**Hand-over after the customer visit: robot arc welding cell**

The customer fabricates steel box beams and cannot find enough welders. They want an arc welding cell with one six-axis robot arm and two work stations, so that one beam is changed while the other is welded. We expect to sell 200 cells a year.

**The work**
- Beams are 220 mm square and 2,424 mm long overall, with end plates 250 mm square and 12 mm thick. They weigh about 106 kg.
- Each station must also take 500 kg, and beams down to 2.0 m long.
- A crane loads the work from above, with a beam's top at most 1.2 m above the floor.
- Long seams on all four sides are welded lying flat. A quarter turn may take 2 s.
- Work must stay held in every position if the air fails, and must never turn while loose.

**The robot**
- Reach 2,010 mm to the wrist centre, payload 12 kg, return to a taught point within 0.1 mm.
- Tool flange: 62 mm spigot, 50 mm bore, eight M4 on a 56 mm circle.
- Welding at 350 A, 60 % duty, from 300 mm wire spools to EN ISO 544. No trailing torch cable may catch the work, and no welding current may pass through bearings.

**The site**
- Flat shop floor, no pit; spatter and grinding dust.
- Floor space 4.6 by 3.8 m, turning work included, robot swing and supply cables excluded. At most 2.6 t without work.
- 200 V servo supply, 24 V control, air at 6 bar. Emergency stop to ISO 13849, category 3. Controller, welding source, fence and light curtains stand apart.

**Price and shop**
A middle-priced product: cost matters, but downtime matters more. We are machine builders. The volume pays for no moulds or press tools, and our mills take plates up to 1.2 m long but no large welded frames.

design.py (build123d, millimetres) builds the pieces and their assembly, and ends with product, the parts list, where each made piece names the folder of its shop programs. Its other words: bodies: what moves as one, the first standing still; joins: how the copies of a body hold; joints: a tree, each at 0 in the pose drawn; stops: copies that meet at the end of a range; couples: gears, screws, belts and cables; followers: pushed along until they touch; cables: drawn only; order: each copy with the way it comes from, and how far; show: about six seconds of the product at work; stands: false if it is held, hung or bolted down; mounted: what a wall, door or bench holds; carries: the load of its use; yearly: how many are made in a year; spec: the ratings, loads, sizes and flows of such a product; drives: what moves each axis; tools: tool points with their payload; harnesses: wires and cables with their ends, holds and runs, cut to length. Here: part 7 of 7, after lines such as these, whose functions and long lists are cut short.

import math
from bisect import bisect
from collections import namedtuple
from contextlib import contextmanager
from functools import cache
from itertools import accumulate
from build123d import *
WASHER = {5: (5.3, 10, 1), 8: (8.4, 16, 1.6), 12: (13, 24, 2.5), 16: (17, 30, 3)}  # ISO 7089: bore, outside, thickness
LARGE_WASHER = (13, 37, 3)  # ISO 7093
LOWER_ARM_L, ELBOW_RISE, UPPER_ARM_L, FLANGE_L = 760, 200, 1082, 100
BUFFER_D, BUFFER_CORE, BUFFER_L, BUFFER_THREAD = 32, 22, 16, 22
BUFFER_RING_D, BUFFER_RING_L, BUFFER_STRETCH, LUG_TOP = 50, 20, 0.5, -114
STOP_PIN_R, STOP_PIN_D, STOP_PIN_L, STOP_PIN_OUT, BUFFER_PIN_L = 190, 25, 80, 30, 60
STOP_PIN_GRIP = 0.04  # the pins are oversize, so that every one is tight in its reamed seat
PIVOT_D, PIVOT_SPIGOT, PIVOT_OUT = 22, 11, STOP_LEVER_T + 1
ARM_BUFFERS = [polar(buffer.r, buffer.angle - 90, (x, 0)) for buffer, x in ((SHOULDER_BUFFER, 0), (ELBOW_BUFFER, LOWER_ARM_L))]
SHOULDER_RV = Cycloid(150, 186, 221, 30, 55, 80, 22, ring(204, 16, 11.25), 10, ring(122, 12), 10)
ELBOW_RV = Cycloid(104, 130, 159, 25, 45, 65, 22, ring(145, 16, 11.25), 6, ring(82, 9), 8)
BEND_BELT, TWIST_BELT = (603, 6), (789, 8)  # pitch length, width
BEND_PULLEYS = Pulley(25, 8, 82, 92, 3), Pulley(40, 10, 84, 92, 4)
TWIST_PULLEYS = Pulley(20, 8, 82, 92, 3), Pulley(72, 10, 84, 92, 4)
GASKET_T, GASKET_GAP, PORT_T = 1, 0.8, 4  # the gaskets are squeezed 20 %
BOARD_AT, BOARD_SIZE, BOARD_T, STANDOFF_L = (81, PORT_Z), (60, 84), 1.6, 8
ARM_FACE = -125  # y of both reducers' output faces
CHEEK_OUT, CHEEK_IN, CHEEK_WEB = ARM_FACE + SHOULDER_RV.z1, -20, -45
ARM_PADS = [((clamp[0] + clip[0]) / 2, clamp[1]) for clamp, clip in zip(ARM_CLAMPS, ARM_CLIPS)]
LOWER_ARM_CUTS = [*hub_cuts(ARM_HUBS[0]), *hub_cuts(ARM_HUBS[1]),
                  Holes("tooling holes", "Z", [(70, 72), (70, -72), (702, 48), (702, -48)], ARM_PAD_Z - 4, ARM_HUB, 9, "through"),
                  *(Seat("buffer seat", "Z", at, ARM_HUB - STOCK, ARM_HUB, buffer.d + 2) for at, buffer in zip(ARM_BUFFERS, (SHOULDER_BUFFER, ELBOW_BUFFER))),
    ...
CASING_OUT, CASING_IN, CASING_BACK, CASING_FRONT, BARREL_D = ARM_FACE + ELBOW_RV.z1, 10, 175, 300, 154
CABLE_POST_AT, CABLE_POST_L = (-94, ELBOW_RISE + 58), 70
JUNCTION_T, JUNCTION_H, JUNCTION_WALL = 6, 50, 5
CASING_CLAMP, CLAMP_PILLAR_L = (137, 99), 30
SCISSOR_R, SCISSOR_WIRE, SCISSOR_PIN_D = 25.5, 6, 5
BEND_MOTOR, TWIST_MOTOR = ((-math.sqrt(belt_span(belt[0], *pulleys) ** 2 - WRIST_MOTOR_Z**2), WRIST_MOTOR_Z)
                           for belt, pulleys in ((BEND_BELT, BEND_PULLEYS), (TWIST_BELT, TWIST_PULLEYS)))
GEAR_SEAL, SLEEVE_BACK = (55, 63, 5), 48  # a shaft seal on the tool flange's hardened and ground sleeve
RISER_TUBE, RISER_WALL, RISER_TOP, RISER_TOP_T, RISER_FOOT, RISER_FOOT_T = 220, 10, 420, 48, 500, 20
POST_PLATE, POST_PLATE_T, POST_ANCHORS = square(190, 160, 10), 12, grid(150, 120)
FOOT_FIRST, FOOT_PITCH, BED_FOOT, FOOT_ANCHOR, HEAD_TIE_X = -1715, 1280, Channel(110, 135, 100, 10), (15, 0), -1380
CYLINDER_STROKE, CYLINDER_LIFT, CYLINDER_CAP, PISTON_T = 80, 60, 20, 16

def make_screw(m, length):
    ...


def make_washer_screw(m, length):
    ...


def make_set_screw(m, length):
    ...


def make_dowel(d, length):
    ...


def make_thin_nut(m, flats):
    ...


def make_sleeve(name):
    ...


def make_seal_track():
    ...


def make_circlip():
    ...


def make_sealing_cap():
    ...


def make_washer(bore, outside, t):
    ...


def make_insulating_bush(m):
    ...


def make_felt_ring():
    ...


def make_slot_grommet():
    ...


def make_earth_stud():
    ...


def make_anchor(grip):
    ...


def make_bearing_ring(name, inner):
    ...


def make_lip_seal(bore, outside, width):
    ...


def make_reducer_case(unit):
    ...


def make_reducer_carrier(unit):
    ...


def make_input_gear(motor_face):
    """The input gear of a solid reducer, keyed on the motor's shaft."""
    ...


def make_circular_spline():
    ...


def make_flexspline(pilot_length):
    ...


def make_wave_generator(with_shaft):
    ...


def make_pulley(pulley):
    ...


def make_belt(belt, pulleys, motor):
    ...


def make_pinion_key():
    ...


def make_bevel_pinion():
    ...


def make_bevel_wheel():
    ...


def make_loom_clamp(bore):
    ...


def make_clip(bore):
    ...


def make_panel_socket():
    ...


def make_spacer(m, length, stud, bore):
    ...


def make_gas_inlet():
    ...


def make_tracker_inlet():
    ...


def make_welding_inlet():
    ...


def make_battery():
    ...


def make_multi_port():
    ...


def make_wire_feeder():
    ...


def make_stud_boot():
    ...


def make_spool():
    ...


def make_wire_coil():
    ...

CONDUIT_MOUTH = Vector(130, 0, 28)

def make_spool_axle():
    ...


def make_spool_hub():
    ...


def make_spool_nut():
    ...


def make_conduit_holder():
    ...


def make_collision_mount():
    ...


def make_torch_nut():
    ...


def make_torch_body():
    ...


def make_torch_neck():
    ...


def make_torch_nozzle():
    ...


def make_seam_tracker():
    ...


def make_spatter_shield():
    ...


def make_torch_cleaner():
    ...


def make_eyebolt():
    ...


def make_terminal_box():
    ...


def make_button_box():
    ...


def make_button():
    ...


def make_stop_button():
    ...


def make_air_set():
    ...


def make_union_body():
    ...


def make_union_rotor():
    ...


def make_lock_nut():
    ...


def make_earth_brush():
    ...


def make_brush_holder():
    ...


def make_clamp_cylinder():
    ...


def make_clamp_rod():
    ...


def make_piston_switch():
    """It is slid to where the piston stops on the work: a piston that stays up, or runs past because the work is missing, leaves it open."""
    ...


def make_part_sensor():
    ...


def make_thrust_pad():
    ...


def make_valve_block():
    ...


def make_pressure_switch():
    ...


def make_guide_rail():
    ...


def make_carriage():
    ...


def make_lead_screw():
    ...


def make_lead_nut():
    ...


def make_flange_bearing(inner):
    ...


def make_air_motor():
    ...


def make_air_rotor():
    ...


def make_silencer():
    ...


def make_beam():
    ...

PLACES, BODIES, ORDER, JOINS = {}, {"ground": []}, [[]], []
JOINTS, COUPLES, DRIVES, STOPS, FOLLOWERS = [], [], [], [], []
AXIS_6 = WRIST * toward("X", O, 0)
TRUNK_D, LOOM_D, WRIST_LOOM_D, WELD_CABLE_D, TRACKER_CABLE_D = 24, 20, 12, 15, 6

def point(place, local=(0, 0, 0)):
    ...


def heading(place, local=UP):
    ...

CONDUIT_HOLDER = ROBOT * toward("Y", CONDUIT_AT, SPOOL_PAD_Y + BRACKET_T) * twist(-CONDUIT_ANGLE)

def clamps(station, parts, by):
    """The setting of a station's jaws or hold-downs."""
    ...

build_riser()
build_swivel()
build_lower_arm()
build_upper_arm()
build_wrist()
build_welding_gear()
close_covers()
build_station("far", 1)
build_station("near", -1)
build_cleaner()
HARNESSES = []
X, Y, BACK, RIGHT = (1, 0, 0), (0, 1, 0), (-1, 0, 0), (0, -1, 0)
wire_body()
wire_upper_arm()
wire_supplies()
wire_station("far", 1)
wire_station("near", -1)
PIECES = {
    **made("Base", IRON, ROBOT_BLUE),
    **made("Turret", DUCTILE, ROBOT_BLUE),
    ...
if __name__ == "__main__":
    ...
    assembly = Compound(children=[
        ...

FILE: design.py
        PLACES["Shoulder reducer case"][0] * make_reducer_case(SHOULDER_RV),  # Shoulder reducer case-1
        PLACES["Shoulder reducer carrier"][0] * make_reducer_carrier(SHOULDER_RV),  # Shoulder reducer carrier-1
        PLACES["Shoulder input gear"][0] * make_input_gear(CHEEK_IN - ARM_FACE),  # Shoulder input gear-1
        PLACES["Elbow reducer case"][0] * make_reducer_case(ELBOW_RV),  # Elbow reducer case-1
        PLACES["Elbow reducer carrier"][0] * make_reducer_carrier(ELBOW_RV),  # Elbow reducer carrier-1
        PLACES["Elbow input gear"][0] * make_input_gear(CASING_IN - ARM_FACE),  # Elbow input gear-1
        PLACES["Roll circular spline"][0] * make_circular_spline(),  # Roll circular spline-1
        PLACES["Roll flexspline"][0] * make_flexspline(5),  # Roll flexspline-1
        PLACES["Roll wave generator"][0] * make_wave_generator(False),  # Roll wave generator-1
        PLACES["Bend circular spline"][0] * make_circular_spline(),  # Bend circular spline-1
        PLACES["Bend flexspline"][0] * make_flexspline(0),  # Bend flexspline-1
        PLACES["Bend wave generator"][0] * make_wave_generator(True),  # Bend wave generator-1
        *[place * make_bearing_ring("6816", True) for place in PLACES["Bearing 6816 inner"]],  # Bearing 6816 inner
        *[place * make_bearing_ring("6816", False) for place in PLACES["Bearing 6816 outer"]],  # Bearing 6816 outer
        PLACES["Bearing RB9016 inner"][0] * make_bearing_ring("RB9016", True),  # Bearing RB9016 inner-1
        PLACES["Bearing RB9016 outer"][0] * make_bearing_ring("RB9016", False),  # Bearing RB9016 outer-1
        PLACES["Bearing CRBS708 inner"][0] * make_bearing_ring("CRBS708", True),  # Bearing CRBS708 inner-1
        PLACES["Bearing CRBS708 outer"][0] * make_bearing_ring("CRBS708", False),  # Bearing CRBS708 outer-1
        PLACES["Bearing 6806 inner"][0] * make_bearing_ring("6806", True),  # Bearing 6806 inner-1
        PLACES["Bearing 6806 outer"][0] * make_bearing_ring("6806", False),  # Bearing 6806 outer-1
        *[place * make_bearing_ring("6800", True) for place in PLACES["Bearing 6800 inner"]],  # Bearing 6800 inner
        *[place * make_bearing_ring("6800", False) for place in PLACES["Bearing 6800 outer"]],  # Bearing 6800 outer
        PLACES["Bearing 688 inner"][0] * make_bearing_ring("688", True),  # Bearing 688 inner-1
        PLACES["Bearing 688 outer"][0] * make_bearing_ring("688", False),  # Bearing 688 outer-1
        PLACES["Bearing 608 inner"][0] * make_bearing_ring("608", True),  # Bearing 608 inner-1
        PLACES["Bearing 608 outer"][0] * make_bearing_ring("608", False),  # Bearing 608 outer-1
        *[place * make_bearing_ring("32015", True) for place in PLACES["Bearing 32015 inner"]],  # Bearing 32015 inner
        *[place * make_bearing_ring("32015", False) for place in PLACES["Bearing 32015 outer"]],  # Bearing 32015 outer
        *[place * make_lip_seal(35, 50, 8) for place in PLACES["Lip seal 35"]],  # Lip seal 35
        PLACES["Lip seal 60"][0] * make_lip_seal(60, 75, 8),  # Lip seal 60-1
        *[place * make_lip_seal(65, 85, 10) for place in PLACES["Lip seal 65"]],  # Lip seal 65
        PLACES["Lip seal 70"][0] * make_lip_seal(70, 82, 6),  # Lip seal 70-1
        PLACES["Lip seal 100"][0] * make_lip_seal(100, 120, 12),  # Lip seal 100-1
        PLACES["Bend motor pulley"][0] * make_pulley(BEND_PULLEYS[0]),  # Bend motor pulley-1
        PLACES["Bend pulley"][0] * make_pulley(BEND_PULLEYS[1]),  # Bend pulley-1
        PLACES["Bend belt"][0] * make_belt(BEND_BELT, BEND_PULLEYS, BEND_MOTOR),  # Bend belt-1
        PLACES["Twist motor pulley"][0] * make_pulley(TWIST_PULLEYS[0]),  # Twist motor pulley-1
        PLACES["Twist pulley"][0] * make_pulley(TWIST_PULLEYS[1]),  # Twist pulley-1
        PLACES["Twist belt"][0] * make_belt(TWIST_BELT, TWIST_PULLEYS, TWIST_MOTOR),  # Twist belt-1
        PLACES["Bevel pinion"][0] * make_bevel_pinion(),  # Bevel pinion-1
        PLACES["Seal track"][0] * make_seal_track(),  # Seal track-1
        PLACES["Pinion key"][0] * make_pinion_key(),  # Pinion key-1
        PLACES["Tracker inlet"][0] * make_tracker_inlet(),  # Tracker inlet-1
        PLACES["Welding inlet"][0] * make_welding_inlet(),  # Welding inlet-1
        PLACES["Gas inlet"][0] * make_gas_inlet(),  # Gas inlet-1
        *[place * make_spacer(5, CLAMP_PILLAR_L, JUNCTION_T, 5) for place in PLACES["Clamp pillar"]],  # Clamp pillar
        PLACES["Cable post"][0] * make_spacer(8, CABLE_POST_L, 12, 5),  # Cable post-1
        PLACES["Bevel wheel"][0] * make_bevel_wheel(),  # Bevel wheel-1
        *[place * make_loom_clamp(TRUNK_D) for place in PLACES["Trunk clamp"]],  # Trunk clamp
        *[place * make_loom_clamp(LOOM_D) for place in PLACES["Loom clamp"]],  # Loom clamp
        PLACES["Lead clamp"][0] * make_loom_clamp(WELD_CABLE_D),  # Lead clamp-1
        PLACES["Main socket"][0] * make_panel_socket(),  # Main socket-1
        PLACES["Signal socket"][0] * make_panel_socket(),  # Signal socket-1
        *[place * make_spacer(3, STANDOFF_L, PORT_T, 3) for place in PLACES["Board pillar"]],  # Board pillar
        PLACES["Battery pack"][0] * make_battery(),  # Battery pack-1
        PLACES["Multi-port connector"][0] * make_multi_port(),  # Multi-port connector-1
        PLACES["Wire feeder"][0] * make_wire_feeder(),  # Wire feeder-1
        PLACES["Stud boot"][0] * make_stud_boot(),  # Stud boot-1
        PLACES["Spool"][0] * make_spool(),  # Spool-1
        PLACES["Wire coil"][0] * make_wire_coil(),  # Wire coil-1
        PLACES["Spare spool"][0] * make_spool(),  # Spare spool-1
        PLACES["Spare coil"][0] * make_wire_coil(),  # Spare coil-1
        PLACES["Spool axle"][0] * make_spool_axle(),  # Spool axle-1
        PLACES["Spool hub"][0] * make_spool_hub(),  # Spool hub-1
        PLACES["Spool nut"][0] * make_spool_nut(),  # Spool nut-1
        PLACES["Conduit holder"][0] * make_conduit_holder(),  # Conduit holder-1
        PLACES["Collision mount"][0] * make_collision_mount(),  # Collision mount-1
        PLACES["Torch nut"][0] * make_torch_nut(),  # Torch nut-1
        PLACES["Torch body"][0] * make_torch_body(),  # Torch body-1
        PLACES["Torch neck"][0] * make_torch_neck(),  # Torch neck-1
        PLACES["Torch nozzle"][0] * make_torch_nozzle(),  # Torch nozzle-1
        PLACES["Seam tracker"][0] * make_seam_tracker(),  # Seam tracker-1
        PLACES["Spatter shield"][0] * make_spatter_shield(),  # Spatter shield-1
        PLACES["Torch cleaner"][0] * make_torch_cleaner(),  # Torch cleaner-1
        *[place * make_anchor(RISER_FOOT_T) for place in PLACES["Riser anchor"]],  # Riser anchor
        *[place * make_anchor(BED_FOOT.t) for place in PLACES["Bed anchor"]],  # Bed anchor
        *[place * make_anchor(POST_PLATE_T) for place in PLACES["Post anchor"]],  # Post anchor
        *[place * make_eyebolt() for place in PLACES["Eyebolt"]],  # Eyebolt
        *[place * make_terminal_box() for place in PLACES["Terminal box"]],  # Terminal box
        *[place * make_button_box() for place in PLACES["Button box"]],  # Button box
        *[place * make_button() for place in PLACES["Green button"]],  # Green button
        *[place * make_button() for place in PLACES["Red button"]],  # Red button
        *[place * make_stop_button() for place in PLACES["Stop button"]],  # Stop button
        *[place * make_air_set() for place in PLACES["Air set"]],  # Air set
        *[place * make_union_body() for place in PLACES["Union body"]],  # Union body
        *[place * make_pressure_switch() for place in PLACES["Pressure switch"]],  # Pressure switch
        *[place * make_union_rotor() for place in PLACES["Union rotor"]],  # Union rotor
        *[place * make_lock_nut() for place in PLACES["Lock nut"]],  # Lock nut
        *[place * make_earth_brush() for place in PLACES["Earth brush"]],  # Earth brush
        *[place * make_brush_holder() for place in PLACES["Brush holder"]],  # Brush holder
        *[place * make_clamp_cylinder() for place in PLACES["Clamp cylinder"]],  # Clamp cylinder
        *[place * make_clamp_rod() for place in PLACES["Clamp rod"]],  # Clamp rod
        *[place * make_piston_switch() for place in PLACES["Piston switch"]],  # Piston switch
        *[place * make_part_sensor() for place in PLACES["Part sensor"]],  # Part sensor
        *[place * make_thrust_pad() for place in PLACES["Thrust pad"]],  # Thrust pad
        *[place * make_valve_block() for place in PLACES["Valve block"]],  # Valve block
        PLACES["Buffer core"][0] * make_washer(WASHER[12][0], BUFFER_CORE, BUFFER_L),  # Buffer core-1
        PLACES["Buffer sleeve"][0] * make_washer(BUFFER_CORE, BUFFER_D, BUFFER_L),  # Buffer sleeve-1
        *[place * make_washer(STOP_PIN_D - BUFFER_STRETCH, BUFFER_RING_D, BUFFER_RING_L) for place in PLACES["Buffer ring"]],  # Buffer ring
        PLACES["Pivot sleeve"][0] * make_washer(WASHER[12][0], PIVOT_D, PIVOT_SPIGOT + PIVOT_OUT),  # Pivot sleeve-1
        PLACES["Large washer"][0] * make_washer(*LARGE_WASHER),  # Large washer-1
        *[place * make_dowel(STOP_PIN_D + STOP_PIN_GRIP, STOP_PIN_L) for place in PLACES["Stop pin"]],  # Stop pin
        *[place * make_dowel(STOP_PIN_D + STOP_PIN_GRIP, BUFFER_PIN_L) for place in PLACES["Buffer pin"]],  # Buffer pin
        PLACES["Long scissor pin"][0] * make_dowel(SCISSOR_PIN_D, 20),  # Long scissor pin-1
        PLACES["Short scissor pin"][0] * make_dowel(SCISSOR_PIN_D, 12),  # Short scissor pin-1
        *[place * make_insulating_bush(5) for place in PLACES["Insulating bush M5"]],  # Insulating bush M5
        *[place * make_insulating_bush(8) for place in PLACES["Insulating bush M8"]],  # Insulating bush M8
        *[place * make_insulating_bush(12) for place in PLACES["Insulating bush M12"]],  # Insulating bush M12
        *[place * make_guide_rail() for place in PLACES["Guide rail"]],  # Guide rail
        *[place * make_carriage() for place in PLACES["Carriage"]],  # Carriage
        *[place * make_lead_screw() for place in PLACES["Lead screw"]],  # Lead screw
        *[place * make_lead_nut() for place in PLACES["Lead nut"]],  # Lead nut
        *[place * make_flange_bearing(True) for place in PLACES["Flange bearing insert"]],  # Flange bearing insert
        *[place * make_flange_bearing(False) for place in PLACES["Flange bearing housing"]],  # Flange bearing housing
        *[place * make_air_motor() for place in PLACES["Air motor"]],  # Air motor
        *[place * make_air_rotor() for place in PLACES["Air motor rotor"]],  # Air motor rotor
        *[place * make_silencer() for place in PLACES["Silencer"]],  # Silencer
        *[place * make_beam() for place in PLACES["Box beam"]],  # Box beam
        PLACES["Nut M10"][0] * make_thin_nut(10, 16),  # Nut M10-1
        *[place * make_thin_nut(12, 18) for place in PLACES["Nut M12"]],  # Nut M12
        *[place * make_thin_nut(16, 24) for place in PLACES["Nut M16"]],  # Nut M16
        PLACES["Lip seal 55"][0] * make_lip_seal(*GEAR_SEAL),  # Lip seal 55-1

        PLACES["Sealing cap"][0] * make_sealing_cap(),  # Sealing cap-1
        PLACES["Short sleeve"][0] * make_sleeve("Short sleeve"),  # Short sleeve-1
        PLACES["Long sleeve"][0] * make_sleeve("Long sleeve"),  # Long sleeve-1
        PLACES["Circlip"][0] * make_circlip(),  # Circlip-1
        *[place * make_felt_ring() for place in PLACES["Felt ring"]],  # Felt ring
        *[place * make_slot_grommet() for place in PLACES["Slot grommet"]],  # Slot grommet
        *[place * make_earth_stud() for place in PLACES["Earth stud"]],  # Earth stud
        *[place * make_set_screw(8, 10) for place in PLACES["Grease plug"]],  # Grease plug
        PLACES["Set screw M3x4"][0] * make_set_screw(3, 4),  # Set screw M3x4-1
        *[place * make_dowel(12, 30) for place in PLACES["Dowel 12x30"]],  # Dowel 12x30
        *[place * make_dowel(5, 16) for place in PLACES["Dowel 5x16"]],  # Dowel 5x16
        PLACES["Dowel 4x10"][0] * make_dowel(4, 10),  # Dowel 4x10-1
        *[place * make_dowel(10, 24) for place in PLACES["Dowel 10x24"]],  # Dowel 10x24
        *[place * make_washer_screw(8, 30) for place in PLACES["Washer screw M8x30"]],  # Washer screw M8x30
        *[place * make_washer_screw(12, 40) for place in PLACES["Washer screw M12x40"]],  # Washer screw M12x40
        *[place * make_washer_screw(16, 40) for place in PLACES["Washer screw M16x40"]],  # Washer screw M16x40
        *[place * make_washer_screw(16, 55) for place in PLACES["Washer screw M16x55"]],  # Washer screw M16x55
        *[place * make_clip(4) for place in PLACES["Clip 4"]],  # Clip 4
        *[place * make_clip(5) for place in PLACES["Clip 5"]],  # Clip 5
        *[place * make_clip(6) for place in PLACES["Clip 6"]],  # Clip 6
        *[place * make_clip(7) for place in PLACES["Clip 7"]],  # Clip 7
        *[place * make_clip(8) for place in PLACES["Clip 8"]],  # Clip 8
        *[place * make_clip(10) for place in PLACES["Clip 10"]],  # Clip 10
        PLACES["Clip 12"][0] * make_clip(12),  # Clip 12-1
        *[place * make_clip(14) for place in PLACES["Clip 14"]],  # Clip 14
        *[place * make_clip(15) for place in PLACES["Clip 15"]],  # Clip 15
        *[place * make_clip(16) for place in PLACES["Clip 16"]],  # Clip 16
        *[place * make_screw(3, 6) for place in PLACES["Screw M3x6"]],  # Screw M3x6
        *[place * make_screw(3, 10) for place in PLACES["Screw M3x10"]],  # Screw M3x10
        *[place * make_screw(3, 16) for place in PLACES["Screw M3x16"]],  # Screw M3x16
        *[place * make_screw(4, 8) for place in PLACES["Screw M4x8"]],  # Screw M4x8
        *[place * make_screw(4, 10) for place in PLACES["Screw M4x10"]],  # Screw M4x10
        *[place * make_screw(4, 12) for place in PLACES["Screw M4x12"]],  # Screw M4x12
        *[place * make_screw(4, 16) for place in PLACES["Screw M4x16"]],  # Screw M4x16
        *[place * make_screw(4, 20) for place in PLACES["Screw M4x20"]],  # Screw M4x20
        *[place * make_screw(5, 8) for place in PLACES["Screw M5x8"]],  # Screw M5x8
        *[place * make_screw(5, 10) for place in PLACES["Screw M5x10"]],  # Screw M5x10
        *[place * make_screw(5, 12) for place in PLACES["Screw M5x12"]],  # Screw M5x12
        *[place * make_screw(5, 16) for place in PLACES["Screw M5x16"]],  # Screw M5x16
        *[place * make_screw(5, 20) for place in PLACES["Screw M5x20"]],  # Screw M5x20
        *[place * make_screw(5, 25) for place in PLACES["Screw M5x25"]],  # Screw M5x25
        *[place * make_screw(5, 30) for place in PLACES["Screw M5x30"]],  # Screw M5x30
        PLACES["Screw M5x35"][0] * make_screw(5, 35),  # Screw M5x35-1
        *[place * make_screw(5, 55) for place in PLACES["Screw M5x55"]],  # Screw M5x55
        *[place * make_screw(5, 60) for place in PLACES["Screw M5x60"]],  # Screw M5x60
        *[place * make_screw(6, 16) for place in PLACES["Screw M6x16"]],  # Screw M6x16
        *[place * make_screw(6, 20) for place in PLACES["Screw M6x20"]],  # Screw M6x20
        *[place * make_screw(6, 25) for place in PLACES["Screw M6x25"]],  # Screw M6x25
        *[place * make_screw(6, 35) for place in PLACES["Screw M6x35"]],  # Screw M6x35
        PLACES["Screw M6x65"][0] * make_screw(6, 65),  # Screw M6x65-1
        PLACES["Screw M6x95"][0] * make_screw(6, 95),  # Screw M6x95-1
        *[place * make_screw(8, 16) for place in PLACES["Screw M8x16"]],  # Screw M8x16
        *[place * make_screw(8, 20) for place in PLACES["Screw M8x20"]],  # Screw M8x20
        *[place * make_screw(8, 25) for place in PLACES["Screw M8x25"]],  # Screw M8x25
        *[place * make_screw(8, 30) for place in PLACES["Screw M8x30"]],  # Screw M8x30
        *[place * make_screw(8, 40) for place in PLACES["Screw M8x40"]],  # Screw M8x40
        *[place * make_screw(8, 95) for place in PLACES["Screw M8x95"]],  # Screw M8x95
        *[place * make_screw(10, 30) for place in PLACES["Screw M10x30"]],  # Screw M10x30
        *[place * make_screw(10, 40) for place in PLACES["Screw M10x40"]],  # Screw M10x40
        *[place * make_screw(12, 30) for place in PLACES["Screw M12x30"]],  # Screw M12x30
        PLACES["Screw M12x35"][0] * make_screw(12, 35),  # Screw M12x35-1
        *[place * make_screw(12, 40) for place in PLACES["Screw M12x40"]],  # Screw M12x40
        PLACES["Screw M12x60"][0] * make_screw(12, 60),  # Screw M12x60-1
        *[place * make_screw(16, 40) for place in PLACES["Screw M16x40"]],  # Screw M16x40
    ])


def arm_pose(*angles):
    return dict(zip(("swivel", "shoulder", "elbow", "roll", "bend", "twist"), angles))


product = {
    "name": "Two-station robot arc welding cell",
    "yearly": 200,
    "pieces": PIECES,
    "bodies": BODIES,
    "joins": JOINS,  # screws and plugs are also set with thread locker, and the metal joints of the gear rooms and the junction box with liquid gasket
    "joints": JOINTS,
    "stops": STOPS,
    "couples": COUPLES,
    "followers": FOLLOWERS,
    "drives": DRIVES,
    "tools": [{"on": "Tool flange-1", "at": point(AXIS_6, (0, 0, FLANGE_L)), "payload_kg": 12}],
    "harnesses": HARNESSES,
    # Supplies and circuits; the controller and the welder stand in cabinets of their own.
    # - Servo power, 200 V three-phase behind a 30 A breaker, from the controller's eight drivers: swivel and shoulder 16 A (48 A peak), elbow 7 A (21 A),
    #   wrist axes 1.6 A each, by the controller cable, the body harness and the multi-port connector; each table 16 A by its own power cable.
    # - Earth: a wire to every motor, and a 6 mm2 lead to a stud on the robot's base and on each headstock.
    # - Brakes, 24 V 4 A, from the controller's brake relays: 0.5 A a motor behind a 1 A fuse, beside its phases; they close by spring.
    # - Encoders, 5 V 1 A, from the servo control board, shared out by the encoder board, which adds the fused 3.6 V battery through a diode;
    #   one twisted pair each goes back by the signal cable. Their screens meet on the board and are earthed by its pillars. The tables' encoders have cables of their own.
    # - Wire feeder, 24 V 3.5 A, its tacho and gas valve, from the welder's drive card by the body and feeder harnesses.
    # - Welding current, 350 A at 60 % duty, in 95 mm2: welder, inlet in the riser, feeder stud, torch cable, torch, beam, jaw pads, tail jaws, straps,
    #   fixture, slip ring, earth brush, welder. Feeder, conduit holder, faceplates and brush are insulated from the earthed frames,
    #   and the jaws from their carriages and screw nuts.
    # - Seam tracker, 24 V 0.5 A and Ethernet, by the green cable; torch cleaner, 24 V 0.3 A and air, by its own lead and hose.
    # - Air, 6 bar, from 5/3 valves at the air set through the rotary unions to the jaw motors and valve blocks: red closes, blue opens.
    #   Once the jaws stall, a sequence valve lowers the hold-downs. Check valves in the block keep them down if the air fails,
    #   and one on each cylinder's ports if a hose burns through.
    # - Clamp interlock, 24 V, through the unions' slip rings, one input a sensor: a table turns, and the arc strikes, only while on both its fixtures both jaws
    #   see the end plate, both pistons stand at the work's height, and the hoses to the cylinders have 5 bar. Each input must have dropped since the last release.
    #   The valves open the clamps only while their table stands level and braked, with the work lying on its rests.
    # - Emergency stop, 24 V, category 3 of ISO 13849: the two break contacts of each latching stop button, and of the fence's gate switch, lie in two channels
    #   with test pulses of their own to the controller's safety unit. That drops two monitored contactors in series and the brake relays, and needs a reset.
    #   Neither channel runs through the robot. The other three buttons of a box clamp, release and start.
    # - Zones: the safety unit reads axis 1 and the tables from their encoders. While a station's light curtain is broken, its table's driver is in safe torque off
    #   and the robot must stay on the other station's side, or all stops. Fence and curtains belong to the site, and the cell runs only inside them
    # - Collision contact, 24 V: its pair runs by the torch cable, the feeder and body harnesses and the signal cable to a pulse-tested input of its own,
    #   which stops the robot on a crash, a break or a short to a supply.
    "cables": [{"d": 1.2, "finish": "copper",  # the welding wire, from the spool to its conduit
                "through": [["turret", point(CONDUIT_HOLDER, at), heading(CONDUIT_HOLDER, X)] for at in ((-240, -38, 40), (-22, 0, CONDUIT_MOUTH.Z))]}],
    "order": ORDER[0],
    "stands": False,
    # Feet and anchors are bolted to the floor; the spare spool only stands on it
    "mounted": [name for name in BODIES["ground"] if "anchor" in name or name.startswith(("Bed foot", "Riser foot", "Post plate-1", "Spare spool"))],
    "show": [{"move": arm_pose(-45, 1, -33, -37, 10, 157) | clamps("far", "hold-down", CYLINDER_LIFT), "seconds": 1.3},
             {"move": arm_pose(-65, -20, -51, -41, 2, 142) | clamps("far", "jaw", 16), "seconds": 0.8, "steady": True},
             {"move": arm_pose(-93, -28, -57.5, -41, -13, 117) | clamps("far", "jaw", 24), "seconds": 0.8, "steady": True},
             {"move": arm_pose(-120, -16, -48.5, -35, -30, 91) | clamps("far", "jaw", 8), "seconds": 0.8, "steady": True},
             {"move": arm_pose(-90, -25, -20, 0, 0, 90) | clamps("far", "jaw", 0), "seconds": 0.6},
             {"move": arm_pose(40, -25, -35, -20, -10, 100) | clamps("far", "hold-down", 0) | {"near table": 90, "near tail": 90}, "seconds": 1.3},
             {"move": arm_pose(74, -25, -55.5, -39, -20, 106), "seconds": 0.7}],
    "carries": [{"on": [f"Beam rest-{k}" for k in range(5, 9)], "newtons": 4900}],  # a positioner's rated 500 kg
    # The robot alone weighs about 260 kg. The rest is an estimate: riser 150, welding gear and cleaner 60, each station 945 kg without its beam.
    "spec": {"grams": 2300000, "volts": 200},
}
